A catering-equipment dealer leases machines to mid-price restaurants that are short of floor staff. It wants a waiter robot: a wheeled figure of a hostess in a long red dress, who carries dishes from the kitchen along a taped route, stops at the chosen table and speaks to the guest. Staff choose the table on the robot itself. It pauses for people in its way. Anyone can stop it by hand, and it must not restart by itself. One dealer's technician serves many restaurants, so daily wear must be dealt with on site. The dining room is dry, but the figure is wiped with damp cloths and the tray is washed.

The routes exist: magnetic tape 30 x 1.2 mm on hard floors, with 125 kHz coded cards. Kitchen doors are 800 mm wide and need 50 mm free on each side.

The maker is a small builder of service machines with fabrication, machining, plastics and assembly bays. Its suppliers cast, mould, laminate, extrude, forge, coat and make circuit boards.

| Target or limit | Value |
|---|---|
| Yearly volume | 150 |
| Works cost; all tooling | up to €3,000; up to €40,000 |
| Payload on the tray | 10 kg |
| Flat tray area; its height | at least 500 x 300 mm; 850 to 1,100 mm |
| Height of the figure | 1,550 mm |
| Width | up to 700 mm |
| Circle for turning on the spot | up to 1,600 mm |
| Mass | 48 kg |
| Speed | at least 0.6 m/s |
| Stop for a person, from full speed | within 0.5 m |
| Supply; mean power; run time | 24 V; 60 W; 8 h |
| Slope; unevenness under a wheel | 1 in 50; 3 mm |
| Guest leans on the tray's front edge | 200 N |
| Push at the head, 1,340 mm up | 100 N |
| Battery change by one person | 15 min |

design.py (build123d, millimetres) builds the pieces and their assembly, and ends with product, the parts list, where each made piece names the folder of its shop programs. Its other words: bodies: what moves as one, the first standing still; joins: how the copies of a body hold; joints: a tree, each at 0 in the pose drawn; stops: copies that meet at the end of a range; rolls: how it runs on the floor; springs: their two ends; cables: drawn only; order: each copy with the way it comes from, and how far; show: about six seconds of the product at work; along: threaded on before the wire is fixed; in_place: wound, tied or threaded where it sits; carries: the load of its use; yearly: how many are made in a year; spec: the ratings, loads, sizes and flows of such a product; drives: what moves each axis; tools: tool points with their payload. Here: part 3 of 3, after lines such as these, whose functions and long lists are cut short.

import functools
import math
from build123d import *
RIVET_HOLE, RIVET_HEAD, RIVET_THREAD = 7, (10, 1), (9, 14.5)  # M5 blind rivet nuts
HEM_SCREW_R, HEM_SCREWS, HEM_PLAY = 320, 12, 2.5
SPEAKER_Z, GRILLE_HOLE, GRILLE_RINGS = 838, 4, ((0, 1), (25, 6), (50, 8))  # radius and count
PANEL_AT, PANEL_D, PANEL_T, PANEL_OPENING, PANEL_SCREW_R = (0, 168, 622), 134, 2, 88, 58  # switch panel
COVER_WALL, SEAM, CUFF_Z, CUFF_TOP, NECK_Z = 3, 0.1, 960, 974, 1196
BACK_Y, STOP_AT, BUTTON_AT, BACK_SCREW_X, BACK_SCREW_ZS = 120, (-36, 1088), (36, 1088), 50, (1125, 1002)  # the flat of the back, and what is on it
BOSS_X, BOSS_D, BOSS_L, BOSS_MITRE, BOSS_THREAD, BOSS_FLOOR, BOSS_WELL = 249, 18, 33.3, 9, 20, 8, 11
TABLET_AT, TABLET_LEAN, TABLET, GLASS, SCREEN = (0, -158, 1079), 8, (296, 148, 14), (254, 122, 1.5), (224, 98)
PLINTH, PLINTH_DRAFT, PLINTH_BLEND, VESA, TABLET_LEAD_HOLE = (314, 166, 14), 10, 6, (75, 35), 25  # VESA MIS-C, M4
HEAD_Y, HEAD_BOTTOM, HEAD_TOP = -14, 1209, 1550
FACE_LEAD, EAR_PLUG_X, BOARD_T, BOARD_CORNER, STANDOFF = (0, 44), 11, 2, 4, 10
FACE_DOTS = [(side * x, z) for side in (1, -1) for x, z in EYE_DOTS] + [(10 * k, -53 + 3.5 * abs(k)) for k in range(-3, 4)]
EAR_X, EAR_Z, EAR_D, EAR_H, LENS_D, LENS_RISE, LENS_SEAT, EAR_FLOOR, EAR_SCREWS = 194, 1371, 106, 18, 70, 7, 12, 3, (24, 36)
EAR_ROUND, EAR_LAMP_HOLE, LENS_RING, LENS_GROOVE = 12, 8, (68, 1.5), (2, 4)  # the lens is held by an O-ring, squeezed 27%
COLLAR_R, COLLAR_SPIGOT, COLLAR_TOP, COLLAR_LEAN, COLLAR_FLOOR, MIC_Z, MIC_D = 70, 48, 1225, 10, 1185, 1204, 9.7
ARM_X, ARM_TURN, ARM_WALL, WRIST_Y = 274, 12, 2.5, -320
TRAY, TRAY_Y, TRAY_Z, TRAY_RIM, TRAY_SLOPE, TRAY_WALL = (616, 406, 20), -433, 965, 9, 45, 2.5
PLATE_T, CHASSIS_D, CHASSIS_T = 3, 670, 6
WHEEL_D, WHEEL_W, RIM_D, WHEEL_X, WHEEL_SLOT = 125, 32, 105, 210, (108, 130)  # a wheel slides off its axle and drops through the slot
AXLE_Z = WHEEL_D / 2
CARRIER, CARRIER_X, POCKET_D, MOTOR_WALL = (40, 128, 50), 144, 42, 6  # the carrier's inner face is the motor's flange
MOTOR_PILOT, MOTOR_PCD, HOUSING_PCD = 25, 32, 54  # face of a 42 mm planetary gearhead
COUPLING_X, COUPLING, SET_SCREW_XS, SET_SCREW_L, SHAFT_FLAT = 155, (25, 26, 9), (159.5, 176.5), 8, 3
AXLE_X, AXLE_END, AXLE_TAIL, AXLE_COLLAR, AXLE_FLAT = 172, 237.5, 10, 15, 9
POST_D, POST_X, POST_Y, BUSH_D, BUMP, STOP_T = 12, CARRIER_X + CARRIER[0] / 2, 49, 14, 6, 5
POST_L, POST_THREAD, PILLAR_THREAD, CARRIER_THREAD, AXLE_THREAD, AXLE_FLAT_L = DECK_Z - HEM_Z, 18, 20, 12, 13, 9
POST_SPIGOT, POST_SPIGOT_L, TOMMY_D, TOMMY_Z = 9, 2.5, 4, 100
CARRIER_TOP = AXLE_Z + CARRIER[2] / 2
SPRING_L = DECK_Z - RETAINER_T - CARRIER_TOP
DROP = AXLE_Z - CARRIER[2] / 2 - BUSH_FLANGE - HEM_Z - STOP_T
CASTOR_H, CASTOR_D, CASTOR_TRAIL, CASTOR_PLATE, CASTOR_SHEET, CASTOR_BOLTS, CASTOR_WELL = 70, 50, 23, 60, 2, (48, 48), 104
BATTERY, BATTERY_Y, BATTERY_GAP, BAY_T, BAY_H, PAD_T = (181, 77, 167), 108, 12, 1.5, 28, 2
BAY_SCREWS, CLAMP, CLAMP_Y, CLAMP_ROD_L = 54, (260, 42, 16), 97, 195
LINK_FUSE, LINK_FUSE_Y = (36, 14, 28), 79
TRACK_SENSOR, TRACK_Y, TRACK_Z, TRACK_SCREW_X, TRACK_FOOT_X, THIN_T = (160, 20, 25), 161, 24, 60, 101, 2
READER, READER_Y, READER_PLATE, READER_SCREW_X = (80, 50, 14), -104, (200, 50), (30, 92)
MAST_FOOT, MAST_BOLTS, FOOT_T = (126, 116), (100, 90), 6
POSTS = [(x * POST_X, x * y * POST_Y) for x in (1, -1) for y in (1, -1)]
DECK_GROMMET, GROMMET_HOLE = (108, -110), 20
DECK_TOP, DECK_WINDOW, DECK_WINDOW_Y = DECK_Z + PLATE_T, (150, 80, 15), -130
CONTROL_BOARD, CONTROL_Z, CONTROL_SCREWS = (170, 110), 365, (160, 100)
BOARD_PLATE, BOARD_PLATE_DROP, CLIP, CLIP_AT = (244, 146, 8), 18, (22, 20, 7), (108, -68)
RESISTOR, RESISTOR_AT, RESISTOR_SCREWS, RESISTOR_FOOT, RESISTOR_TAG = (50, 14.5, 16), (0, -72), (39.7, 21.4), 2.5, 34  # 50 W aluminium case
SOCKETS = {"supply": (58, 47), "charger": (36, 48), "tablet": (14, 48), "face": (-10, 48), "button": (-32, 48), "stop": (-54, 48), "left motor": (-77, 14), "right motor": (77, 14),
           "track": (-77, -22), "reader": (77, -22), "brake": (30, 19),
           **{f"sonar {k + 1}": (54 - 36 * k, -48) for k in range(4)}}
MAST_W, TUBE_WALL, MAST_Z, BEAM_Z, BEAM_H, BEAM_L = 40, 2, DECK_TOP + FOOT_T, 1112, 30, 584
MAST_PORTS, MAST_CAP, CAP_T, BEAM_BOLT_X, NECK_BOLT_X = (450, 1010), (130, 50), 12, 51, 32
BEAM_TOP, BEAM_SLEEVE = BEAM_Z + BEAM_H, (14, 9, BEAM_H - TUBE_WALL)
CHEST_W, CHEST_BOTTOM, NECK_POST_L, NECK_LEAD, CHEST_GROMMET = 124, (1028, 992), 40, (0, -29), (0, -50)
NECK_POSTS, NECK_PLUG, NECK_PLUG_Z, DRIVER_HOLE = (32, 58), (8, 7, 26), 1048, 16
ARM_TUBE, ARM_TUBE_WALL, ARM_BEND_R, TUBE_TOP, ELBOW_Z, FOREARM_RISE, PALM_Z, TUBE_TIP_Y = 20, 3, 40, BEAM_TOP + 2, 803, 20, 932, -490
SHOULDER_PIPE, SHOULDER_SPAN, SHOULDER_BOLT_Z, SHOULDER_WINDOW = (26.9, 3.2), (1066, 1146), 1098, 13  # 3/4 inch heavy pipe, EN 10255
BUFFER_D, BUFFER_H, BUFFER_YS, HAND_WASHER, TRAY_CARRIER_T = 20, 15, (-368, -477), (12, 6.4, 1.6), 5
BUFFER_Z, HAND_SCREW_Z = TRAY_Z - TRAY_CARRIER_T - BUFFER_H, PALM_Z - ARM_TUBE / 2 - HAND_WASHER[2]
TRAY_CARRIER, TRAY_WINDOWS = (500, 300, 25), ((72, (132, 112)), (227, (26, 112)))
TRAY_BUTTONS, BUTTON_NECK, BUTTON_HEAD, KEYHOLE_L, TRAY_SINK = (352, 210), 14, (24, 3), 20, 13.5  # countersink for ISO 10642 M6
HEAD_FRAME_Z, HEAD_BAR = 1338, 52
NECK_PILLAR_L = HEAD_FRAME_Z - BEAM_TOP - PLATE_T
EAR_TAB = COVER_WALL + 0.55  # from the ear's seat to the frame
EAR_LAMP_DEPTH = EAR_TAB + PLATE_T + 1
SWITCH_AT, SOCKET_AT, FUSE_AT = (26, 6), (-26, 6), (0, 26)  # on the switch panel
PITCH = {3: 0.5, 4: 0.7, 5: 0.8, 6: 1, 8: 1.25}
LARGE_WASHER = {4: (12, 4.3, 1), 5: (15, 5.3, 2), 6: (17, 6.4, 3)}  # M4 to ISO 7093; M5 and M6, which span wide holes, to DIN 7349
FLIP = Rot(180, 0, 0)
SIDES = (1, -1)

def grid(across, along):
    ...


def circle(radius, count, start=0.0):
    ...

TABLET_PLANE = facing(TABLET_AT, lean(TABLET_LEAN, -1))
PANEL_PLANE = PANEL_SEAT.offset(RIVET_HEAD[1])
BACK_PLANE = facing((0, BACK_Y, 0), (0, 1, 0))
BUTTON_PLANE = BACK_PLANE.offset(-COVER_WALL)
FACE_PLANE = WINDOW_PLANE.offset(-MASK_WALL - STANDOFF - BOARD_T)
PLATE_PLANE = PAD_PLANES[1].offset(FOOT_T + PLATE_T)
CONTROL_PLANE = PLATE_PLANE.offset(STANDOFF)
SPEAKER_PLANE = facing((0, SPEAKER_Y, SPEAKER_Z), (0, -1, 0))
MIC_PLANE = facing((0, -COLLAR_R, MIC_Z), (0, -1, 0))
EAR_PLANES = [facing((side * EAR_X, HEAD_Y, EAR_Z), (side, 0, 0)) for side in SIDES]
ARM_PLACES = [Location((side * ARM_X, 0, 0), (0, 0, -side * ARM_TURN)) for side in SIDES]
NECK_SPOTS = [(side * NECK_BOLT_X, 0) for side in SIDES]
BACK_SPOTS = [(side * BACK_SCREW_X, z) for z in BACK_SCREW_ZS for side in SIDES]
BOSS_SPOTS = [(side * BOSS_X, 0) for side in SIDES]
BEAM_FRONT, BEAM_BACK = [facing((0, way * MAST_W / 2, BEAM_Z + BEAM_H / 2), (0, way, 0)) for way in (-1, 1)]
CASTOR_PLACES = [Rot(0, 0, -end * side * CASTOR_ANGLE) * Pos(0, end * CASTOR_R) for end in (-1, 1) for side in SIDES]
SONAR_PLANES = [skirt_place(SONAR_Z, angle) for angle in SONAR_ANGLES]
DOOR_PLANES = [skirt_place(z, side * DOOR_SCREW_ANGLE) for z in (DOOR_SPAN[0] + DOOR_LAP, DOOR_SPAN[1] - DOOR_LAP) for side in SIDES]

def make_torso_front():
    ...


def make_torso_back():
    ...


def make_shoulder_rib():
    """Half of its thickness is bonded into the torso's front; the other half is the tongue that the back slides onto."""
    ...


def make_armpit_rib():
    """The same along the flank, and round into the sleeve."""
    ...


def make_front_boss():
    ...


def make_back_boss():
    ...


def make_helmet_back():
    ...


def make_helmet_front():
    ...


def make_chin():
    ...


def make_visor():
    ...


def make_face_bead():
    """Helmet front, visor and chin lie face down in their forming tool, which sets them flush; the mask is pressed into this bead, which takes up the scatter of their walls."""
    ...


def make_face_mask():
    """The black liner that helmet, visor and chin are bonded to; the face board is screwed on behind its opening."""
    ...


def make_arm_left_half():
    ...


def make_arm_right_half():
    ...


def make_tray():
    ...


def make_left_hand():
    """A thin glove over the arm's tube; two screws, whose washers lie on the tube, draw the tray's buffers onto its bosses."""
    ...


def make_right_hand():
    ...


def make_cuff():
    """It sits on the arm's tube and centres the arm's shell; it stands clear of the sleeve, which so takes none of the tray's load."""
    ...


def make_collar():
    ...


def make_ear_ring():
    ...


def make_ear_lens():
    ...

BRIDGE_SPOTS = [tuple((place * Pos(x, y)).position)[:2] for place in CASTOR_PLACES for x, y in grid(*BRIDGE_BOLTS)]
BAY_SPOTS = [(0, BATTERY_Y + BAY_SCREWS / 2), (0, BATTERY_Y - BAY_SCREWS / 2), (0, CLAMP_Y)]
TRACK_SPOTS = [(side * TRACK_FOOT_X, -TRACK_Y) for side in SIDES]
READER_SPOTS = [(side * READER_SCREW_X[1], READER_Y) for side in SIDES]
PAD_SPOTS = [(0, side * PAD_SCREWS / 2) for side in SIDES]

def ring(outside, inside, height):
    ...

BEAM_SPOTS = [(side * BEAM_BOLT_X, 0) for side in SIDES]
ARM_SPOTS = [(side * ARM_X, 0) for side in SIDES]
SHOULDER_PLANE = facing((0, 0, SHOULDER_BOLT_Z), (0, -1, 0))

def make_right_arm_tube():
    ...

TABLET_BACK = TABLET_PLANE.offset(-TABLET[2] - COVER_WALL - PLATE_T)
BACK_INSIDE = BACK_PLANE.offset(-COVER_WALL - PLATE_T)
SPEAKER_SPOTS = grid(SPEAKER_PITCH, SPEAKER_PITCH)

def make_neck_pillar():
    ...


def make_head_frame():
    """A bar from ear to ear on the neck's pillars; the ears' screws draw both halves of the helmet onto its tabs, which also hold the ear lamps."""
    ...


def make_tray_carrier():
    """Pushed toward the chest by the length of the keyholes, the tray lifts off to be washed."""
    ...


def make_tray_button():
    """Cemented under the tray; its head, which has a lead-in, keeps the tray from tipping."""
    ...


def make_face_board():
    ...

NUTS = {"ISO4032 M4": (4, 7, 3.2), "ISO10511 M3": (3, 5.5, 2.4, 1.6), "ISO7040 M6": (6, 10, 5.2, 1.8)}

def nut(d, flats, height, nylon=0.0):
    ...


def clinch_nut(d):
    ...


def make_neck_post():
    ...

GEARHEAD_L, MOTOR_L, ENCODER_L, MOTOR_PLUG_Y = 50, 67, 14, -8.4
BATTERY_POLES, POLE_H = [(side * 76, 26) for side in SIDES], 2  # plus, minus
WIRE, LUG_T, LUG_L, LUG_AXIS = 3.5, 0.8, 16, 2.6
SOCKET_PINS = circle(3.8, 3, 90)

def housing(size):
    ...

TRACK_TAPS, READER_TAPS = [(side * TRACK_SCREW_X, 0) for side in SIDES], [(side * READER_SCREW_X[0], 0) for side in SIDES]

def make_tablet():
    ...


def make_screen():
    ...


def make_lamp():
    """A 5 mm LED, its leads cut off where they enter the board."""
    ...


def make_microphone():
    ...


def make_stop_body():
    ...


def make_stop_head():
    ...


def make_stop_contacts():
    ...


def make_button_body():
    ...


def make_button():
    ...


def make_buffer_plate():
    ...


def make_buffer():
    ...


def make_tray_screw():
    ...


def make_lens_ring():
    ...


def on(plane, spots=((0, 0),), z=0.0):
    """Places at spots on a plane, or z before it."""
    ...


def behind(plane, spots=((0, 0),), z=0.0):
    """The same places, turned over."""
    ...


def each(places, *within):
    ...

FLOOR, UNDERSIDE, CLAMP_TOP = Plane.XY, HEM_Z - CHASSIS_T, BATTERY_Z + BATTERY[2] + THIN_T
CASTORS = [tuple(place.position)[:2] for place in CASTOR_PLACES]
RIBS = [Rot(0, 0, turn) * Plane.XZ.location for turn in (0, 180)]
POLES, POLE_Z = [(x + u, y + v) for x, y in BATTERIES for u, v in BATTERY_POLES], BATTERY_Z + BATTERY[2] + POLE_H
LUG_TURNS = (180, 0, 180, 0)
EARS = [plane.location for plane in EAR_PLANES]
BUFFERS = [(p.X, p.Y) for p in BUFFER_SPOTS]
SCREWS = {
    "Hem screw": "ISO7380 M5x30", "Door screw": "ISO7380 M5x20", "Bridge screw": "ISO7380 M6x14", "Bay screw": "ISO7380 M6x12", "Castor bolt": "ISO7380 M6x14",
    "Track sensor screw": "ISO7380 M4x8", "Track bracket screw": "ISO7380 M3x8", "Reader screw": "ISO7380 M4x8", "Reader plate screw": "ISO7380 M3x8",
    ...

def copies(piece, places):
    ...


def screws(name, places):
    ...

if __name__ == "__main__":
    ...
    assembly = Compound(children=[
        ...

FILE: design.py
        ARM_PLACES[1] * make_right_arm_tube(),  # Right arm tube-1
        *copies(ring(*HAND_WASHER), on(SHOULDER_PLANE, ARM_SPOTS, ARM_TUBE / 2) + behind(SHOULDER_PLANE, ARM_SPOTS, -ARM_TUBE / 2 - SHOULDER_PIPE[1])),  # Shoulder washer
        *screws("Shoulder bolt", on(SHOULDER_PLANE, ARM_SPOTS, ARM_TUBE / 2 + HAND_WASHER[2])),  # Shoulder bolt
        *copies(nut(*NUTS["ISO7040 M6"]), behind(SHOULDER_PLANE, ARM_SPOTS, -ARM_TUBE / 2 - SHOULDER_PIPE[1] - HAND_WASHER[2])),  # Shoulder nut
        *copies(make_cuff(), on(FLOOR, ARM_SPOTS, CUFF_Z)),  # Cuff
        *copies(make_arm_left_half(), ARM_PLACES),  # Arm left half
        *copies(make_arm_right_half(), ARM_PLACES),  # Arm right half
        ARM_PLACES[0] * make_left_hand(),  # Left hand-1
        ARM_PLACES[1] * make_right_hand(),  # Right hand-1
        *copies(ring(*HAND_WASHER), on(FLOOR, BUFFERS, HAND_SCREW_Z)),  # Hand washer
        *screws("Hand screw", behind(FLOOR, BUFFERS, HAND_SCREW_Z)),  # Hand screw
        *copies(make_buffer(), on(FLOOR, BUFFERS, BUFFER_Z)),  # Buffer
        *copies(make_buffer_plate(), each(on(FLOOR, BUFFERS, BUFFER_Z), Location(), Pos(0, 0, BUFFER_H) * FLIP)),  # Buffer plate
        *copies(make_tray_screw(), on(FLOOR, BUFFERS, TRAY_Z)),  # Tray screw
        Pos(0, TRAY_Y, TRAY_Z) * make_tray_carrier(),  # Tray carrier-1
        Pos(0, TRAY_Y, TRAY_Z) * make_tray(),  # Tray-1
        *copies(make_tray_button(), each([Pos(0, TRAY_Y, TRAY_Z)], *on(FLOOR, grid(*TRAY_BUTTONS)))),  # Tray button
        make_torso_front(),  # Torso front-1
        *copies(make_shoulder_rib(), RIBS),  # Shoulder rib
        *copies(make_armpit_rib(), RIBS),  # Armpit rib
        *copies(make_front_boss(), on(BEAM_FRONT, BOSS_SPOTS)),  # Front boss
        TABLET_PLANE.location * make_tablet(),  # Tablet-1
        TABLET_PLANE.offset(-GLASS[2]).location * make_screen(),  # Tablet screen-1
        *screws("Tablet screw", behind(TABLET_BACK, grid(*VESA))),  # Tablet screw
        make_torso_back(),  # Torso back-1
        *copies(make_back_boss(), on(BEAM_BACK, BOSS_SPOTS)),  # Back boss
        *screws("Boss screw", on(BEAM_BACK, BOSS_SPOTS, BOSS_FLOOR)),  # Boss screw
        *copies(ring(*LARGE_WASHER[4]), on(BACK_PLANE, BACK_SPOTS)),  # Back washer
        *screws("Back screw", on(BACK_PLANE, BACK_SPOTS, LARGE_WASHER[4][2])),  # Back screw
        *copies(make_stop_body(), on(BUTTON_PLANE, [STOP_AT])),  # Stop button
        *copies(make_stop_head(), on(BUTTON_PLANE, [STOP_AT])),  # Stop button head
        *copies(ring(29, 22, 6), behind(BACK_INSIDE, [STOP_AT])),  # Stop button nut
        *copies(make_stop_contacts(), on(BUTTON_PLANE, [STOP_AT])),  # Stop button contacts
        *copies(make_button_body(), on(BUTTON_PLANE, [BUTTON_AT])),  # Return button
        *copies(make_button(), on(BUTTON_PLANE, [BUTTON_AT])),  # Return button cap
        *copies(nut(22, 25, 3), behind(BACK_INSIDE, [BUTTON_AT])),  # Return button nut
        Pos(0, -(MAST_W + NECK_PLUG[1]) / 2, NECK_PLUG_Z) * housing(NECK_PLUG),  # Neck plug-1
        *copies(make_neck_post(), on(FLOOR, grid(*NECK_POSTS), BEAM_TOP + PLATE_T)),  # Neck post
        *screws("Neck screw", behind(FLOOR, grid(*NECK_POSTS), BEAM_TOP)),  # Neck screw
        make_collar(),  # Collar-1
        *copies(nut(*NUTS["ISO4032 M4"]), on(FLOOR, grid(*NECK_POSTS), COLLAR_FLOOR + COVER_WALL)),  # Collar nut
        MIC_PLANE.location * make_microphone(),  # Microphone-1
        make_head_frame(),  # Head frame-1
        *copies(make_neck_pillar(), on(FLOOR, NECK_SPOTS, BEAM_TOP + PLATE_T)),  # Neck pillar
        *screws("Neck bolt", behind(FLOOR, NECK_SPOTS, BEAM_Z - CAP_T)),  # Neck bolt
        *screws("Head screw", on(FLOOR, NECK_SPOTS, HEAD_FRAME_Z + PLATE_T)),  # Head screw
        *copies(clinch_nut(4), each(EARS, *behind(FLOOR, grid(*EAR_SCREWS), -EAR_TAB - PLATE_T))),  # Ear nut
        make_face_mask(),  # Face mask-1
        make_face_bead(),  # Face bead-1
        *copies(make_face_board(), on(FACE_PLANE)),  # Face board
        *copies(make_lamp(), on(FACE_PLANE, FACE_DOTS, BOARD_T)),  # Face lamp
        make_helmet_front(),  # Helmet front-1
        make_visor(),  # Visor-1
        make_chin(),  # Chin-1
        make_helmet_back(),  # Helmet back-1
        *copies(make_ear_ring(), EARS),  # Ear ring
        *screws("Ear screw", each(EARS, *on(FLOOR, grid(*EAR_SCREWS), EAR_FLOOR))),  # Ear screw
        *copies(make_lamp(), each(EARS, Pos(0, 0, -EAR_LAMP_DEPTH))),  # Ear lamp
        *copies(make_ear_lens(), each(EARS, Pos(0, 0, LENS_SEAT))),  # Ear lens
        *copies(make_lens_ring(), each(EARS, Pos(0, 0, LENS_SEAT + sum(LENS_GROOVE) / 2))),  # Lens ring
    ])


# ---------------------------------------------------------------- the product
RED, SILVER, YELLOW, FRAME = "#b3141c paint", "#d8d9dc paint", "#e2b714 paint", "dark grey paint"
STEEL, STRONG_STEEL, SHEET_ALUMINIUM, ALUMINIUM = "mild steel S235", "structural steel S355", "aluminium 5052-H32", "aluminium 6061-T6"
MOTOR = "planetary gear motor 42 mm, 24 V, 110 rpm, 2.7 N m, encoder"
CASTOR = "plate castor with a 50 mm rubber wheel, 70 high, 40 kg"
STOP = "latching mushroom emergency stop button for a 22 mm hole, 2 NC, 3 A"
BUTTON = "momentary push button for a 22 mm hole, with a 24 V light ring"
SWITCH = "round on-off rocker switch for a 22 mm hole, with nut, 16 A"
SOCKET = "GX16 panel socket with 3 female contacts, 7 A"
FUSE = "panel fuse holder 6 x 30 with a 10 A fuse"
MOUNT = "rubber-metal buffer 20 x 15, M6 female at both ends"
COMPUTER = "panel tablet with touch screen, Wi-Fi, RS-485 and 5 W amplifier, 12 V 12 W, mounting holes 75 x 35"
BUSH = "flanged plain bush 12 x 14 x 15, flange 20, plastic"
UP, DOWN, AHEAD, BACK = [0, 0, 1], [0, 0, -1], [0, -1, 0], [0, 1, 0]
HANDS = ("left", "right")
CORNERS = [f"{end} {hand}" for end in ("front", "rear") for hand in HANDS]


def made(name, material, finish, *threads):
    return {name: {"folder": name.lower().replace(" ", "_"), "material": material, "finish": finish, **({"threads": sum(threads, [])} if threads else {})}}


def bought(name, sold_as, material, finish, grams, *threads, **more):
    return {name: {"bought": sold_as, "material": material, "finish": finish, "grams": grams, **({"threads": sum(threads, [])} if threads else {}), **more}}


def thread(d, z0, z1, spots=((0, 0),), plane=Plane.XY, pitch=None, male=False):
    return [{"male": male, "d": d, "pitch": pitch or PITCH[d], "from": list(plane.from_local_coords((x, y, z0))), "to": list(plane.from_local_coords((x, y, z1)))} for x, y in spots]


def some(name, count, lot=0):
    """The names of so many copies; lot 1 is the next as many."""
    return [f"{name}-{lot * count + k + 1}" for k in range(count)]


def joined(how, names, *to):
    return [[name, other, how] for name in names for other in to]


def put(names, way=None, travel=40):
    return {"put": [names] if isinstance(names, str) else names, **({"from": list(way), "travel": travel} if way else {})}


def led(name, *path):
    return {"put": [name], "path": list(path)}


def group(name, steps, way, travel):
    return [{"group": name, "steps": steps}, put(f"@{name}", way, travel)]


def drive_unit(k):
    """Axle and bearings go into the housing, the housing and the motor onto the carrier, and the wheel on last."""
    out, inward = [SIDES[k], 0, 0], [-SIDES[k], 0, 0]
    one = lambda name: f"{name}-{k + 1}"
    rings = [[f"Bearing inner ring-{2 * k + n}", f"Bearing outer ring-{2 * k + n}"] for n in (1, 2)]
    axle = [put(one("Axle")), put(rings[0], inward), put(one("Bearing spacer"), out, 50), put(rings[1], out)]
    housing = [put(one("Bearing housing")), *group(f"{HANDS[k]} axle", axle, inward, 70), put(one("Circlip"), inward)]
    return [put(one("Wheel carrier")), put(some("Upper bush", 2, k), UP), put(some("Lower bush", 2, k), DOWN),
            put([one("Gearhead"), one("Motor"), one("Motor shaft")], inward), put(some("Motor screw", 4, k), out, 60), put(one("Coupling"), out, 50),
            *group(f"{HANDS[k]} housing", housing, out, 40), put(some("Housing screw", 4, k), out, 70), put(some("Set screw", 2, k), UP),
            put(one("Axle spacer"), out), put(one("Key"), UP),
            *group(f"{HANDS[k]} wheel", [put(one("Wheel hub")), put(one("Tyre"), out, 50)], out, 60), put(one("Wheel washer"), out), put(one("Wheel screw"), out)]


def castor_unit(k):
    across = [(CASTOR_PLACES[k] * Pos(x, y)).position.X - CASTORS[k][0] for x, y in grid(*CASTOR_BOLTS)]
    return [put(f"Castor bridge-{k + 1}"), put([f"Castor {part}-{k + 1}" for part in ("plate", "fork", "wheel")], DOWN, 90), put(some("Castor bolt", 4, k), UP),
            *[led(name, [0, 0, -9.5], [math.copysign(33, x) - x, 0, 0], [0, 0, -80]) for name, x in zip(some("Castor nut", 4, k), across)]]


def arm_unit(k):
    way = lambda x, y: Vector(x, y, 0).rotate(Axis.Z, -SIDES[k] * ARM_TURN)
    return [put(f"{HANDS[k].title()} arm tube-1"), put(f"Cuff-{k + 1}", UP, 220), put(f"{HANDS[k].title()} hand-1", way(0, -1), 200),
            put(f"Arm left half-{k + 1}", way(1, 0), 110), put(f"Arm right half-{k + 1}", way(-1, 0), 110)]


def ear_unit(k):
    out = [SIDES[k], 0, 0]
    return [put(f"Ear ring-{k + 1}", out), put(some("Ear screw", 4, k), out),
            *group(f"{HANDS[k]} lens", [put(f"Ear lens-{k + 1}"), put(f"Lens ring-{k + 1}", [-SIDES[k], 0, 0])], out, 40)]


def lead(d, colour, corners, first="chassis"):
    """A cable in straight runs that bends at the corners; its start and its first bend lie on the body named."""
    points = [Vector(corner) for corner in corners]
    ways = [(b - a).normalized() for a, b in zip(points, points[1:])]
    marks = [(points[0], ways[0])]
    for point, a, b in zip(points[1:], ways, ways[1:]):
        cut = 3.6 * d * math.tan(math.radians(a.get_angle(b)) / 2)
        marks += [(point - a * cut, a), (point + b * cut, b)]
    marks.append((points[-1], ways[-1]))
    return {"d": d, "finish": f"{colour} rubber", "through": [[first if k < 3 else "chassis", list(point), list(way)] for k, (point, way) in enumerate(marks)]}


def plug(name, out, across=0.0):
    """From a socket of the control board straight out."""
    x, y = SOCKETS[name]
    return [CONTROL_PLANE.from_local_coords((x + across, y, z)) for z in (BOARD_T + 1, out)]


def tab(plane, at, near, far, beside=(0, 0)):
    """From a terminal behind a panel straight back."""
    return [plane.from_local_coords((at[0] + beside[0], at[1] + beside[1], -depth)) for depth in (near, far)]


def mast_run(name, x, out):
    """From a socket into the mast's lower port, and up to the port in front (-1) or behind (1)."""
    start, z, y = plug(name, 36), MAST_PORTS[0] + 3.3 * out, 4 * out
    return [*start, (x, start[1].Y, z), (x, y, z), (x, y, MAST_PORTS[1]), (x, out * 50, MAST_PORTS[1])]


def neck_run(x):
    return [(x, CHEST_GROMMET[1], BEAM_TOP + 13), (x, NECK_LEAD[1], COLLAR_FLOOR - 9)]

def pole(k, length):
    way = Vector(1, 0, 0).rotate(Axis.Z, LUG_TURNS[k])
    return [Vector(*POLES[k], POLE_Z + LUG_AXIS) + way * along for along in (LUG_L - 6, LUG_L + length)]


def link_lead(k, side):
    """From an inner pole round to the fuse between the blocks."""
    start, z = pole(k, 28), CLAMP_TOP + LINK_FUSE[1] / 2
    return lead(WIRE, "red", [*start, (start[1].X, LINK_FUSE_Y, z), (side * LINK_FUSE[0] / 2, LINK_FUSE_Y, z)])


def brake_lead(side):
    tag = [PLATE_PLANE.from_local_coords((RESISTOR_AT[0] + side * RESISTOR_TAG, RESISTOR_AT[1], out)) for out in (RESISTOR[2] / 2 + 1, STANDOFF + 38)]
    return lead(2.5, "blue", [*tag, *plug("brake", 38, 2 * side)[::-1]])


def deck_run(side, across, along, low):
    return [(side * DECK_GROMMET[0] + across, DECK_GROMMET[1] + along, z) for z in (low, DECK_TOP + 22)]


def clip_run(name, lane):
    """Up through a clip on the board's plate, and round into a socket."""
    x, y = math.copysign(CLIP_AT[0] + 5 * lane, SOCKETS[name][0]), SOCKETS[name][1]
    corners = ((CLIP_AT[1] - 35, CLIP[2] / 2), (y, CLIP[2] / 2), (y, STANDOFF + 30))
    return [*(PLATE_PLANE.from_local_coords((x, up, out)) for up, out in corners), *plug(name, 30)[::-1]]


def motor_lead(k):
    side, y = SIDES[k], -SIDES[k] * MOTOR_PLUG_Y
    return lead(4.5, "grey", [(side * 11, y, AXLE_Z), (-side * 7, y, AXLE_Z), (-side * 7, y, 112), (side * 104, y, 112), *deck_run(side, side * 3, 3, 112),
                              *clip_run(f"{HANDS[k]} motor", 1)], f"{HANDS[k]} carrier")


def sonar_lead(k):
    start, low = plug(f"sonar {k + 1}", 22), CONTROL_Z - 100
    return lead(3, "black", [*start, (start[1].X, start[1].Y, low), (start[1].X + math.copysign(22, start[1].X), 22, low), *tab(SONAR_PLANES[k], (0, 0), 19, 45)[::-1]])


FACE_PLUG = lambda x, y: tab(FACE_PLANE, FACE_LEAD, 1, 60, (x, y))
NECK_RUN = lambda *ups: [(0, -(MAST_W + NECK_PLUG[1]) / 2, NECK_PLUG_Z + up) for up in ups]
TABLET_PLUG = lambda x, far: tab(TABLET_PLANE, (x, 0), TABLET[2] - 3, far)

product = {
    "name": "Restaurant waiter robot",
    "yearly": 150,
    "pieces": {
        **made("Skirt", "PA6", RED), **made("Door", "ABS", RED), **made("Switch panel", SHEET_ALUMINIUM, RED),
        **made("Torso front", "ABS", RED), **made("Torso back", "ABS", RED),
        **made("Shoulder rib", "ABS", "black plastic"), **made("Armpit rib", "ABS", "black plastic"),
        **made("Front boss", "ABS", "black plastic", thread(6, 0, BOSS_THREAD)), **made("Back boss", "ABS", "black plastic"),
        **made("Helmet front", "ABS", RED), **made("Helmet back", "ABS", RED), **made("Chin", "ABS", SILVER), **made("Visor", "acrylic", "#10104a clear"),
        **made("Face mask", "ABS", "black plastic"), **made("Ear ring", "ABS", YELLOW), **made("Ear lens", "acrylic", "#1e8fe0 plastic"), **made("Collar", "ABS", YELLOW),
        **made("Cuff", "ABS", YELLOW), **made("Arm left half", "ABS", SILVER), **made("Arm right half", "ABS", SILVER),
        **made("Left hand", "PA12", SILVER), **made("Right hand", "PA12", SILVER), **made("Tray", "ABS", "white plastic"), **made("Tray button", "ABS", "white plastic"),
        **made("Chassis plate", SHEET_ALUMINIUM, "aluminium", thread(3, 0, -CHASSIS_T, TRACK_SPOTS + READER_SPOTS)), **made("Skid", "acetal (POM)", "black plastic"),
        **made("Deck", STEEL, FRAME), **made("Castor bridge", STEEL, FRAME),
        **made("Battery bay", STEEL, FRAME), **made("Battery clamp", STEEL, FRAME), **made("Battery pad", "rubber", "black rubber"),
        **made("Track bracket", SHEET_ALUMINIUM, "aluminium"), **made("Reader plate", "acetal (POM)", "black plastic"),
        **made("Post", "hardened shaft steel", "steel", thread(6, -POST_SPIGOT_L, POST_THREAD - POST_SPIGOT_L), thread(6, POST_L + POST_SPIGOT_L, POST_L + POST_SPIGOT_L - POST_THREAD)),
        **made("Pillar", ALUMINIUM, "aluminium", thread(8, 0, PILLAR_THREAD), thread(8, POST_L, POST_L - PILLAR_THREAD)),
        **made("Spring", "spring steel", "blackened steel"), **made("Spring retainer", "acetal (POM)", "black plastic"), **made("Drop stop", "rubber", "black rubber"),
        **made("Wheel carrier", ALUMINIUM, "aluminium", thread(4, CARRIER[0], CARRIER[0] - CARRIER_THREAD, circle(HOUSING_PCD / 2, 4, 45))),
        **made("Bearing housing", ALUMINIUM, "aluminium"), **made("Wheel hub", ALUMINIUM, "aluminium"), **made("Axle spacer", "steel C45", "blackened steel"),
        **made("Bearing spacer", ALUMINIUM, "aluminium"), **made("Beam sleeve", "steel C45", "blackened steel"),
        **made("Axle", "steel C45", "blackened steel", thread(4, AXLE_END - AXLE_X, AXLE_END - AXLE_X - AXLE_THREAD)),
        **made("Mast", STEEL, FRAME), **made("Mast foot", STEEL, FRAME), **made("Mast gusset", STEEL, FRAME), **made("Mast pad", STEEL, FRAME, thread(4, FOOT_T, 0, PAD_SPOTS)),
        **made("Mast cap", STEEL, FRAME, thread(8, CAP_T, 0, BEAM_SPOTS)), **made("Shoulder beam", STEEL, FRAME), **made("Shoulder sleeve", STEEL, FRAME),
        **made("Left arm tube", STRONG_STEEL, "zinc steel"), **made("Right arm tube", STRONG_STEEL, "zinc steel"), **made("Chest bracket", STEEL, FRAME),
        **made("Speaker bracket", STEEL, FRAME, thread(3, 0, -PLATE_T, SPEAKER_SPOTS, SPEAKER_PLANE)),
        **made("Neck pillar", ALUMINIUM, "aluminium", thread(8, 0, PILLAR_THREAD), thread(8, NECK_PILLAR_L, NECK_PILLAR_L - PILLAR_THREAD)),
        **made("Board plate", SHEET_ALUMINIUM, "aluminium"), **made("Head frame", SHEET_ALUMINIUM, "aluminium"), **made("Tray carrier", SHEET_ALUMINIUM, "aluminium"),
        **made("Control board", "FR4", "green"), **made("Face board", "FR4", "blue"),
        **bought("Gearhead", MOTOR, "steel and zinc", "steel", 350, thread(4, 0, -8, circle(MOTOR_PCD / 2, 4, 45))),
        **bought("Motor", MOTOR, "zinc steel", "grey zinc steel", 352), **bought("Motor shaft", MOTOR, "steel C45", "steel", 11.8),
        **bought("Coupling", "Oldham coupling 25 x 26, bores 8 and 10, through-bored disc, 3 N m rated, 6 at most", "aluminium", "aluminium", 27,
                 thread(4, 0, -7.5, [(0, x - COUPLING_X) for x in SET_SCREW_XS], Plane.YZ.offset(COUPLING[0] / 2))),
        **bought("Tyre", "solid rubber tyre 125 x 32, bore 105, for bonding", "rubber", "black rubber", 135),
        **bought("Key", "parallel key DIN6885 A 4 x 4 x 16, steel C45", "steel C45", "steel", 1.9),
        **bought("Circlip", "bore circlip DIN 472 28 x 1.2, groove 29.4 x 1.3", "spring steel", "blackened spring steel", 1.8, flexible=True),
        **bought("Wheel washer", "large or penny washer M4, 16 x 1.2, zinc steel", "mild steel", "zinc steel", 1.8),
        **bought("Upper bush", BUSH, "filled pa6 with solid lubricant", "dark grey plastic", 1.1), **bought("Lower bush", BUSH, "filled pa6 with solid lubricant", "dark grey plastic", 1.1),
        **bought("Castor plate", CASTOR, "zinc steel", "zinc steel", 86), **bought("Castor fork", CASTOR, "zinc steel", "zinc steel", 93), **bought("Castor wheel", CASTOR, "rubber", "grey", 33),
        **bought("Battery", "sealed lead-acid battery 12 V 22 Ah, 181 x 77 x 167, M5 poles", "ABS", "black plastic", 6200, thread(5, BATTERY[2] + POLE_H, BATTERY[2] - 6, BATTERY_POLES)),
        **bought("Lug", "crimp ring terminal M5 for 2.5 to 4 mm2", "copper", "tin", 1.2),
        **bought("Pole cover", "push-on rubber cover for an M5 battery pole", "rubber", "black rubber", 1.5),
        **bought("Link fuse", "in-line blade fuse holder with a 15 A fuse", "pa6", "black plastic", 12),
        **bought("Brake resistor", "wirewound resistor in an aluminium case, 10 ohm, rated 50 W", "aluminium", "#c9a53a aluminium", 30),
        **bought("Neck plug", "in-line plug and socket JST SM, 2 ways, 3 A", "pa6", "black plastic", 1.5),
        **bought("Face bead", "polyurethane bonding sealant", "rubber", "black rubber", 28),
        **{name: piece for place in ("Hem", "Panel", "Door") for name, piece in bought(
            f"{place} insert", "blind rivet nut M5, flat head, sheet 3-5.5, steel", "zinc steel", "zinc steel", 2.2, thread(5, -RIVET_THREAD[0], -RIVET_THREAD[1])).items()},
        **bought("Post washer", "thick washer DIN 7349 M6, 17 x 3, zinc steel", "mild steel", "zinc steel", 4.6),
        **bought("Door washer", "thick washer DIN 7349 M5, 15 x 2, zinc steel", "mild steel", "zinc steel", 2.4),
        **bought("Back washer", "large or penny washer ISO7093 M4, 12 x 1, zinc steel", "mild steel", "zinc steel", 0.8),
        **bought("Track sensor", "magnetic guide sensor, 16 points, RS-485, 24 V 1 W", "aluminium", "black paint", 150, thread(4, TRACK_SENSOR[2], TRACK_SENSOR[2] - 8, TRACK_TAPS)),
        **bought("Card reader", "RFID card reader 125 kHz, RS-485, 12 V 1 W", "ABS", "black plastic", 70, thread(4, 0, 8, READER_TAPS)),
        **bought("Ultrasonic head", "sealed ultrasonic range sensor for a 22 mm hole, 5 V 0.1 W", "ABS", "black plastic", 14),
        **bought("Tablet", COMPUTER, "ABS", "black plastic", 620, thread(4, -TABLET[2], 7 - TABLET[2], grid(*VESA))), **bought("Tablet screen", COMPUTER, "glass", "#c9dde6 plastic", 55),
        **bought("Loudspeaker", "loudspeaker 66 mm, 4 ohm, 5 W", "zinc steel", "zinc steel", 138),
        **bought("Microphone", "electret microphone 9.7 mm", "aluminium", "black", 0.4),
        **bought("Stop button", STOP, "pa6", "yellow plastic", 14, thread(22, -13, -0.5, pitch=1.5, male=True)), **bought("Stop button head", STOP, "pa6", "red plastic", 14),
        **bought("Stop button nut", STOP, "pa6", "grey plastic", 4, thread(22, 0, 6, pitch=1.5)), **bought("Stop button contacts", STOP, "pa6", "grey plastic", 28),
        **bought("Return button", BUTTON, "stainless steel 304", "stainless steel", 28.8, thread(22, 0, -16, pitch=1, male=True)),
        **bought("Return button cap", BUTTON, "stainless steel 304", "stainless steel", 4.8), **bought("Return button nut", BUTTON, "nickel brass", "nickel", 5, thread(22, 0, 3, pitch=1)),
        **bought("Main switch", SWITCH, "pa6", "black plastic", 6, thread(22, 0, -12, pitch=1, male=True)), **bought("Main switch rocker", SWITCH, "pc", "black plastic", 2.5),
        **bought("Main switch nut", SWITCH, "pa6", "black plastic", 0.6, thread(22, 0, 3, pitch=1)),
        **bought("Charging socket", SOCKET, "zinc alloy, nickel plated", "nickel", 12, thread(16, 0, 11.5, pitch=1, male=True)),
        **bought("Charging socket nut", SOCKET, "brass, nickel plated", "nickel", 1.4, thread(16, 0, 2, pitch=1)),
        **bought("Fuse holder", FUSE, "pa6", "black plastic", 9, thread(12, 0, -10, pitch=1, male=True)), **bought("Fuse holder nut", FUSE, "brass", "nickel", 1, thread(12, 0, 2, pitch=1)),
        **bought("Buffer", MOUNT, "rubber, 55 shore a", "black", 3.3), **bought("Buffer plate", MOUNT, "zinc steel", "zinc steel", 6, thread(6, 0, 6)),
        **bought("Cable clip", "self-adhesive flat cable clip 22 x 20, nylon", "pa6", "black plastic", 1.5),
        **bought("Plate grommet", "rubber grommet for a 20 mm hole, 20 x 15, 3 mm panel", "rubber", "black rubber", 1.6),
        **bought("Mast grommet", "rubber grommet for a 20 mm hole, 20 x 15, 2 mm panel", "rubber", "black rubber", 1.4),
        **bought("Standoff", "brass standoff M3 x 10, tapped through", "brass", "brass", 1.8, thread(3, 0, STANDOFF / 2), thread(3, STANDOFF, STANDOFF / 2)),
        **bought("Neck post", "brass standoff M4 x 40 with an 8 mm stud", "brass", "brass", 14.4, thread(4, 0, 8), thread(4, NECK_POST_L + 1, NECK_POST_L + 8, male=True)),
        **bought("Face lamp", "white LED lamp 5 mm, 20 mA", "epoxy", "white plastic", 0.3), **bought("Ear lamp", "blue LED lamp 5 mm, 20 mA", "epoxy", "blue plastic", 0.3),
        **{name: {"bought": size} for name, size in {
            **SCREWS, "Bearing inner ring": "BEARING 6001", "Bearing outer ring": "BEARING 6001", "Set screw": "ISO4026 M4x8", "Tray screw": "ISO10642 M6x10", "Lens ring": "ORING 68x1.5", "Hand washer": "ISO7089 M6",
            "Castor nut": "ISO7040 M6", "Collar nut": "ISO4032 M4", "Shoulder nut": "ISO7040 M6", "Clamp nut": "ISO7040 M6", "Clamp rod": f"ROD M6x{CLAMP_ROD_L}",
            "Chassis nut": "CLINCH M6", "Back nut": "CLINCH M4", "Ear nut": "CLINCH M4", "Shoulder washer": "ISO7089 M6", "Resistor nut": "ISO10511 M3"}.items()}},
    "bodies": {
        "chassis": ["Chassis plate-1"],
        **{f"{hand} carrier": [copy for name, count in (("Wheel carrier", 1), ("Upper bush", 2), ("Lower bush", 2), ("Gearhead", 1), ("Motor", 1), ("Motor screw", 4), ("Bearing housing", 1),
                                                         ("Housing screw", 4), ("Bearing outer ring", 2), ("Bearing spacer", 1), ("Circlip", 1))
                               for copy in some(name, count, k)] for k, hand in enumerate(HANDS)},
        **{f"{hand} wheel": [copy for name, count in (("Axle", 1), ("Motor shaft", 1), ("Coupling", 1), ("Set screw", 2), ("Bearing inner ring", 2), ("Axle spacer", 1), ("Key", 1),
                                                       ("Wheel hub", 1), ("Tyre", 1), ("Wheel washer", 1), ("Wheel screw", 1)) for copy in some(name, count, k)] for k, hand in enumerate(HANDS)},
        **{f"{corner} fork": [f"Castor fork-{k + 1}"] for k, corner in enumerate(CORNERS)}, **{f"{corner} castor": [f"Castor wheel-{k + 1}"] for k, corner in enumerate(CORNERS)},
        "stop head": ["Stop button head-1"], "button cap": ["Return button cap-1"], "rocker": ["Main switch rocker-1"]},
    "joins": [
        *joined("weld", ["Mast foot-1", "Mast cap-1", *some("Mast pad", 2)], "Mast-1"),  # 3 mm MIG fillets, whose beads aren't drawn
        *joined("weld", some("Mast gusset", 4), "Mast-1", "Mast foot-1"), *joined("weld", some("Shoulder sleeve", 2), "Shoulder beam-1"),
        *joined("press", some("Chassis nut", len(BRIDGE_SPOTS + BAY_SPOTS)), "Chassis plate-1"), *joined("press", some("Back nut", 4), "Chest bracket-1"),
        *joined("press", some("Ear nut", 8), "Head frame-1"),
        *joined("crimp", some("Hem insert", HEM_SCREWS) + some("Panel insert", 4) + some("Door insert", 4), "Skirt-1"),
        # Ribs, bosses and the arms' spigots are bonded with a methacrylate that fills gaps up to 3.
        *joined("glue", some("Shoulder rib", 2) + some("Armpit rib", 2) + some("Front boss", 2), "Torso front-1"), *joined("glue", some("Back boss", 2), "Torso back-1"),
        *joined("glue", some("Ultrasonic head", 4), "Skirt-1"),  # with silicone, which can be cut
        *[join for k in (0, 1) for join in (
            *joined("press", some("Upper bush", 2, k) + some("Lower bush", 2, k), f"Wheel carrier-{k + 1}"), *joined("press", some("Bearing inner ring", 2, k), f"Axle-{k + 1}"),
            [f"Tyre-{k + 1}", f"Wheel hub-{k + 1}", "glue"],
            *joined("glue", [f"Arm left half-{k + 1}", f"Arm right half-{k + 1}"], f"Cuff-{k + 1}", f"{HANDS[k].title()} hand-1"),  # the seam between the halves is filled with ABS cement
            [f"Ear lamp-{k + 1}", "Head frame-1", "glue"], *joined("press", some("Pole cover", 2, k), f"Battery-{k + 1}"),
            [f"Lens ring-{k + 1}", f"Ear ring-{k + 1}", "press"])],  # a suction cup draws the lens, and uncovers the ear's screws
        *joined("glue", ["Helmet front-1", "Visor-1", "Chin-1", "Face mask-1"], "Face bead-1"), ["Microphone-1", "Collar-1", "glue"],
        *joined("glue", some("Tray button", 4), "Tray-1"), ["Tray-1", "Tray carrier-1", "rests"],
        ["Link fuse-1", "Battery clamp-1", "glue"], ["Neck plug-1", "Mast-1", "glue"],  # by self-adhesive pads
        *joined("glue", some("Battery pad", 2), "Battery bay-1"), *joined("glue", some("Cable clip", 2), "Board plate-1"),
        ["Tablet screen-1", "Tablet-1", "glue"], *joined("glue", some("Drop stop", 4), "Chassis plate-1"),
        *joined("solder", some("Face lamp", len(FACE_DOTS)), "Face board-1")],
    "joints": [
        *[joint for side, hand in zip(SIDES, HANDS) for joint in (
            {"name": f"{hand} suspension", "type": "slide", "on": "chassis", "moves": f"{hand} carrier", "at": [side * POST_X, POST_Y, AXLE_Z], "axis": UP, "range": [-DROP, BUMP]},
            {"name": f"{hand} wheel", "type": "hinge", "on": f"{hand} carrier", "moves": f"{hand} wheel", "at": [side * WHEEL_X, 0, AXLE_Z], "axis": [1, 0, 0]})],
        *[joint for (x, y), corner in zip(CASTORS, CORNERS) for joint in (
            {"name": f"{corner} swivel", "type": "hinge", "on": "chassis", "moves": f"{corner} fork", "at": [x, y, CASTOR_H], "axis": UP},
            {"name": f"{corner} castor", "type": "hinge", "on": f"{corner} fork", "moves": f"{corner} castor", "at": [x, y + CASTOR_TRAIL, CASTOR_D / 2], "axis": [1, 0, 0]})],
        {"name": "stop", "type": "slide", "on": "chassis", "moves": "stop head", "at": list(BUTTON_PLANE.from_local_coords(STOP_AT)), "axis": AHEAD, "range": [0, 5]},
        {"name": "return", "type": "slide", "on": "chassis", "moves": "button cap", "at": list(BUTTON_PLANE.from_local_coords(BUTTON_AT)), "axis": AHEAD, "range": [0, 3]},
        {"name": "switch", "type": "hinge", "on": "chassis", "moves": "rocker", "at": list(PANEL_PLANE.from_local_coords((*SWITCH_AT, PANEL_T))), "axis": list(PANEL_PLANE.x_dir), "range": [0, 20]}],
    "stops": [stop for k, hand in enumerate(HANDS) for stop in (
        {"joint": f"{hand} suspension", "at": -DROP, "between": [f"Lower bush-{2 * k + 1}", f"Drop stop-{2 * k + 1}"]},
        {"joint": f"{hand} suspension", "at": BUMP, "between": [f"Upper bush-{2 * k + 1}", f"Spring retainer-{2 * k + 1}"]})],
    "springs": [{"copy": f"Spring-{k + 1}", "from": [f"{HANDS[k // 2]} carrier", [x, y, CARRIER_TOP]], "to": ["chassis", [x, y, CARRIER_TOP + SPRING_L]]} for k, (x, y) in enumerate(POSTS)],
    # 51 : 1 in the gearhead; the drivers limit each motor to 3.5 A, which gives the peak torque.
    "drives": [{"joint": f"{hand} wheel", "by": [f"Gearhead-{k + 1}", f"Motor shaft-{k + 1}"], "rated": 2.7, "peak": 3.4, "speed": 660} for k, hand in enumerate(HANDS)],
    "rolls": {"along": AHEAD, "wheels": [*[[f"{hand} wheel", f"Tyre-{k + 1}"] for k, hand in enumerate(HANDS)], *[[f"{corner} castor", f"Castor wheel-{k + 1}"] for k, corner in enumerate(CORNERS)]]},
    "tools": [{"on": "Tray-1", "at": [0, TRAY_Y, TRAY_Z + TRAY_WALL], "payload_kg": 10}],
    "carries": [{"on": ["Tray-1"], "newtons": 98}],
    # Rails:
    #   24 V, 10 A fuse: two 12 V 22 Ah blocks in series, through fuse and main switch to the control board's XT30 plug; the charging socket joins between fuse and switch.
    #     A 15 A fuse between the blocks guards the leads up to the panel. The poles are covered, and neither is tied to the frame.
    #   24 V motors, 7 A: behind the relay; one DRV8874 for each motor, limited to 3.5 A, which loses 1.6 W at the rated 2.8 A.
    #     The stop button's first contact drops the relay; its second shuts both drivers off and tells the controller, which also watches the relay's output.
    #     The relay holds itself, so it stays off when the stop is released: the return button resets it, and only a new order starts the robot.
    #     There are no brakes: the controller slows the wheels by 1.2 m/s2, then the drivers short the motors, and the dropped relay puts the 10 ohm resistor across both, which takes 14 W when the robot is pushed at 0.5 m/s.
    #   24 V, 2 A fuse on the board: relay coil, track sensor, the return button and its lamp, and the 12 V converter.
    #   12 V, 2 A converter: tablet 1 A, face and ear lamps 0.25 A, card reader 0.1 A and the 5 V converter.
    #   5 V, 1 A converter: controller, bus transceiver, both encoders and the four ultrasonic heads.
    # Each motor lead has six cores, two for the motor and four for its encoder. Track sensor, card reader and tablet share an RS-485 bus; the tablet serves loudspeaker and microphone.
    # On each board a plug fits only sockets with its own pin-out and rail. The face lead runs pin to pin through the neck plug, with plus on 1.
    # The leads to ear lamps, neck plug and switch panel have 150 of spare length, tied up, so that these come off before they are unplugged; they are drawn taut
    "cables": [
        link_lead(1, 1), link_lead(2, -1),
        lead(WIRE, "red", [*pole(0, 25), (70, 100, 330), *tab(PANEL_PLANE, FUSE_AT, 33, 75, (0, 3.5))[::-1]]),
        lead(WIRE, "red", [*tab(PANEL_PLANE, FUSE_AT, 33, 50, (0, -3.5)), *tab(PANEL_PLANE, SWITCH_AT, 20, 50, (0, 3.5))[::-1]]),
        lead(WIRE, "red", [*tab(PANEL_PLANE, SWITCH_AT, 20, 60, (0, -3.5)), *plug("supply", 45, 2.5)[::-1]]),
        lead(WIRE, "black", [*pole(3, 25), (-70, 100, 330), *plug("supply", 45, -2.5)[::-1]]),
        lead(2.5, "red", [*tab(PANEL_PLANE, SOCKET_AT, 11, 50, SOCKET_PINS[0]), *tab(PANEL_PLANE, FUSE_AT, 33, 50, (-2, -3.5))[::-1]]),
        lead(2.5, "black", [*tab(PANEL_PLANE, SOCKET_AT, 11, 50, SOCKET_PINS[1]), (-75, 105, 330), *pole(3, 35)[::-1]]),
        lead(2.5, "yellow", [*tab(PANEL_PLANE, SOCKET_AT, 11, 65, SOCKET_PINS[2]), *plug("charger", 50)[::-1]]),  # the charger's plug puts plus on it, which bars driving
        motor_lead(0), motor_lead(1), brake_lead(1), brake_lead(-1),
        lead(3.5, "grey", [(70, TRACK_SENSOR[1] / 2 - TRACK_Y, 38), (70, -125, 38), *deck_run(1, -2, -3.5, 60), *clip_run("track", 0)]),
        lead(3.5, "grey", [(-READER[0] / 2, READER_Y - 12, 31), (-70, READER_Y - 12, 31), *deck_run(-1, 2, -3.5, 60), *clip_run("reader", 0)]),
        *[sonar_lead(k) for k in range(4)],
        lead(4.5, "black", [*mast_run("tablet", -3.3, -1), *TABLET_PLUG(0, 80)[::-1]]),
        lead(3.5, "black", [*mast_run("face", 3.3, -1), *NECK_RUN(-8, 0)]),
        lead(3.5, "black", [*NECK_RUN(NECK_PLUG[2], NECK_PLUG[2] + 8), (-2, CHEST_GROMMET[1], BEAM_Z - 4), *neck_run(-2),
                            (-2, NECK_LEAD[1], HEAD_FRAME_Z - 80), (0, FACE_PLUG(0, 0)[1].Y, HEAD_FRAME_Z - 20), *FACE_PLUG(0, 0)[::-1]]),
        lead(3.5, "black", [*mast_run("button", -3.3, 1), *tab(BUTTON_PLANE, BUTTON_AT, 35, 70)[::-1]]),
        lead(3.5, "black", [*mast_run("stop", 3.3, 1), *tab(BUTTON_PLANE, STOP_AT, 47, 70)[::-1]]),  # four cores
        lead(2.5, "black", [*tab(SPEAKER_PLANE, (0, -15), 33, 48), (28, -40, SPEAKER_Z), (48, -45, SPEAKER_Z + 32), (48, -45, CUFF_TOP), *TABLET_PLUG(5.5, 60)[::-1]]),
        *[lead(1.2, colour, [*tab(MIC_PLANE, (x - 2.5, 0), 4.7, 30), (x, NECK_LEAD[1], MIC_Z), *neck_run(x)[::-1], (x, CHEST_GROMMET[1], BEAM_Z + 8), *TABLET_PLUG(x - 8, 60)[::-1]])
          for colour, x in (("red", 3.2), ("black", 1.8))],
        *[lead(1.2, colour, [*FACE_PLUG(side * EAR_PLUG_X, up), *tab(plane, (0, 1.27 * up), EAR_LAMP_DEPTH, 60)[::-1]])
          for side, plane in zip(SIDES, EAR_PLANES) for colour, up in (("red", 1), ("black", -1))]],
    "order": [
        put("Chassis plate-1"), put(some("Chassis nut", len(BRIDGE_SPOTS + BAY_SPOTS)), DOWN),
        *[step for k, corner in enumerate(CORNERS) for step in group(f"{corner} castor", castor_unit(k), UP, 120)],
        *group("sensor", [put("Track bracket-1"), put("Track sensor-1", DOWN), put(some("Track sensor screw", 2), UP)], UP, 110),
        put(some("Bridge screw", len(BRIDGE_SPOTS)), UP, 100), put(some("Track bracket screw", 2), UP, 100),
        *group("reader", [put("Reader plate-1"), put("Card reader-1", UP), put(some("Reader screw", 2), DOWN)], DOWN, 60), put(some("Reader plate screw", 2), DOWN),
        put(some("Post", 4) + some("Pillar", 6), UP, 100), put(some("Lower pillar screw", 6), DOWN), put(some("Drop stop", 4), UP, 140),
        *[step for k, hand in enumerate(HANDS) for step in group(f"{hand} drive", drive_unit(k), UP, 170)],
        put(some("Post washer", 4), DOWN), put(some("Lower post screw", 4), DOWN),  # tightened with the carriers on the posts
        put(some("Spring", 4), UP, 80), put(some("Spring retainer", 4), UP, 80),
        *group("deck", [put("Deck-1"), put(some("Plate grommet", 2), UP)], UP, 60), put(some("Post washer", 4, 1), UP), put(some("Upper post screw", 4) + some("Upper pillar screw", 2), UP),
        put("Battery bay-1", UP, 160), put(some("Bay screw", 2), UP), put("Clamp rod-1", UP), put(some("Battery pad", 2), UP, 160),
        *group("mast", [put("Mast-1"), put("Mast foot-1", DOWN), *[put(f"Mast gusset-{k + 1}", (x, y, 0)) for k, (x, y) in enumerate(circle(1, 4))],
                        put("Mast cap-1", UP), put("Mast pad-1", AHEAD), put("Mast pad-2", BACK),
                        put(some("Mast grommet", 2), BACK), put("Mast grommet-3", AHEAD),
                        put("Speaker bracket-1", AHEAD), put(some("Pad screw", 2), AHEAD, 90), put("Loudspeaker-1", AHEAD), put(some("Speaker screw", 4), AHEAD)], UP, 60),
        put(some("Mast bolt", 4), UP, 60),
        *group("board plate", [put("Board plate-1"), put(some("Standoff", 4), BACK), put(some("Standoff screw", 4), AHEAD), put(some("Cable clip", 2), BACK),
                               put("Brake resistor-1", BACK), put(some("Resistor screw", 2), BACK), put(some("Resistor nut", 2), AHEAD)], BACK, 60),
        put(some("Pad screw", 2, 1), BACK),
        *group("skirt", [put("Skirt-1"), put(some("Hem insert", HEM_SCREWS), DOWN), put(some("Panel insert", 4), BACK),
                         *[put(f"Door insert-{k + 1}", plane.z_dir) for k, plane in enumerate(DOOR_PLANES)],
                         *[put(f"Ultrasonic head-{k + 1}", plane.z_dir, 60) for k, plane in enumerate(SONAR_PLANES)]], UP, 1100),
        put(some("Skid", HEM_SCREWS), DOWN), put(some("Hem screw", HEM_SCREWS), DOWN),
        *group("beam", [put("Shoulder beam-1"), put(some("Shoulder sleeve", 2), DOWN)], UP, 80), put(some("Beam sleeve", 4), UP),
        *group("chest", [put("Chest bracket-1"), put(some("Back nut", 4), AHEAD), put("Plate grommet-3", UP), put(some("Neck post", 4), UP), put(some("Neck screw", 4), DOWN),
                         put(["Stop button-1", "Stop button head-1"], BACK), put("Stop button nut-1", AHEAD), put("Stop button contacts-1", AHEAD),
                         put(["Return button-1", "Return button cap-1"], BACK, 50), put("Return button nut-1", AHEAD, 50)], UP, 170), put(some("Beam bolt", 2), UP, 60),
        *[step for k, hand in enumerate(HANDS) for step in ({"group": f"{hand} arm", "steps": arm_unit(k)}, led(f"@{hand} arm", [0, 0, -82], [SIDES[k] * 300, 0, 0]))],
        put(some("Shoulder washer", 2), AHEAD), put(some("Shoulder bolt", 2), AHEAD, 70), put(some("Shoulder washer", 2, 1), BACK), put(some("Shoulder nut", 2), BACK),
        *group("collar", [put("Collar-1"), put("Microphone-1", AHEAD)], UP, 40), put(some("Collar nut", 4), UP, 70),
        *group("head", [
            put("Head frame-1"), put(some("Ear nut", 4), [-1, 0, 0]), put(some("Ear nut", 4, 1), [1, 0, 0]), put(some("Neck pillar", 2), DOWN), put(some("Head screw", 2), UP),
            put("Ear lamp-1", [-1, 0, 0]), put("Ear lamp-2", [1, 0, 0]),  # their leads are plugged into the face board before the helmet is closed
            *group("face", [put("Face mask-1"), put(some("Standoff", 4, 1), BACK, 90), put(some("Standoff screw", 4, 1), AHEAD, 80), {"put": ["Face bead-1"], "in_place": "poured"},
                            put("Helmet front-1", AHEAD, 180), put("Chin-1", AHEAD, 180), put("Visor-1", AHEAD, 120),
                            *group("lamps", [put("Face board-1"), put(some("Face lamp", len(FACE_DOTS)), AHEAD)], BACK, 130), put(some("Board screw", 4, 1), BACK, 130)], AHEAD, 110),
            put("Helmet back-1", BACK, 80), *ear_unit(0), *ear_unit(1)], UP, 120),
        *[led(name, [0, 0, -70], [side * 80, 0, 0], [0, 300, 0]) for name, side in zip(some("Neck bolt", 2), SIDES)], put("Neck plug-1", [1, 0, 0], 80),
        {"group": "front", "steps": [put("Torso front-1"), put(some("Shoulder rib", 2) + some("Armpit rib", 2) + some("Front boss", 2), BACK, 80)]},
        led("@front", [0, -200, 0], [0, 0, 700]), put(["Tablet-1", "Tablet screen-1"], TABLET_PLANE.z_dir), put(some("Tablet screw", 4), -TABLET_PLANE.z_dir, 300),
        *group("back", [put("Torso back-1"), put(some("Back boss", 2), AHEAD, 80)], BACK, 400),
        put(some("Back washer", 4), BACK), put(some("Back screw", 4), BACK), put(some("Boss screw", 2), BACK, 120),
        *group("tray carrier", [put("Tray carrier-1"), *[put([f"Buffer-{k + 1}", *some("Buffer plate", 2, k)], DOWN) for k in range(4)], put(some("Tray screw", 4), UP)], UP, 60),
        put(some("Hand washer", 4), DOWN), put(some("Hand screw", 4), DOWN, 50),
        {"group": "tray", "steps": [put("Tray-1"), put(some("Tray button", 4), DOWN)]}, led("@tray", [0, KEYHOLE_L, 0], [0, 0, 40]),
        *group("switches", [put("Switch panel-1"), put(["Main switch-1", "Main switch rocker-1"], BACK), put("Main switch nut-1", AHEAD), put("Charging socket-1", AHEAD),
                            put("Charging socket nut-1", BACK), put("Fuse holder-1", BACK, 50), put("Fuse holder nut-1", AHEAD, 50)], BACK, 70),
        put(some("Panel screw", 4), BACK),
        # Control board and batteries go in last, through the doorway, and come out the same way.
        put("Control board-1", BACK, 200), put(some("Board screw", 4), BACK, 200),
        *[led(name, [0, 0, BAY_H], [0, 50, 0], [0, 0, 58], [0, 260, 0]) for name in some("Battery", 2)], led("Battery clamp-1", [0, 0, 32], [0, 260, 0]),
        put("Clamp nut-1", UP, 15), put("Link fuse-1", UP, 15), put(some("Lug", 4), UP, 15), put(some("Pole screw", 4), UP, 15), put(some("Pole cover", 4), UP, 15),
        put("Door-1", BACK, 280), *[put(f"Door {part}-{k + 1}", plane.z_dir) for k, plane in enumerate(DOOR_PLANES) for part in ("washer", "screw")]],
    # It only drives forward, toward its sensors, on a closed loop of tape, and turns on the spot by running its wheels against each other.
    "show": [
        {"light": True, "seconds": 0.5}, {"move": {"roll": 450}, "seconds": 2},
        {"move": {"left suspension": BUMP, "right suspension": BUMP}, "seconds": 0.4}, {"move": {"left suspension": 0, "right suspension": 0}, "seconds": 0.4},
        {"move": {"return": 3}, "seconds": 0.3},
        {"move": {"return": 0, "roll": 550, **{f"{corner} swivel": 30 if "front" in corner else -30 for corner in CORNERS}}, "seconds": 0.8},
        {"move": {"roll": 900, **{f"{corner} swivel": 0 for corner in CORNERS}}, "seconds": 1.6}],
    "spec": {"size": [None, None, HEAD_TOP], "grams": 48000, "volts": 24, "watts": 60, "run_hours": 8,
             "loads": [{"on": "Tray carrier-1", "newtons": 200, "way": DOWN, "at": [0, TRAY_Y - TRAY_CARRIER[1] / 2, TRAY_Z]},  # a guest leans on the tray
                       {"on": "Head frame-1", "newtons": 100, "way": BACK, "at": [0, HEAD_Y, HEAD_FRAME_Z]}]}}  # or pushes the head
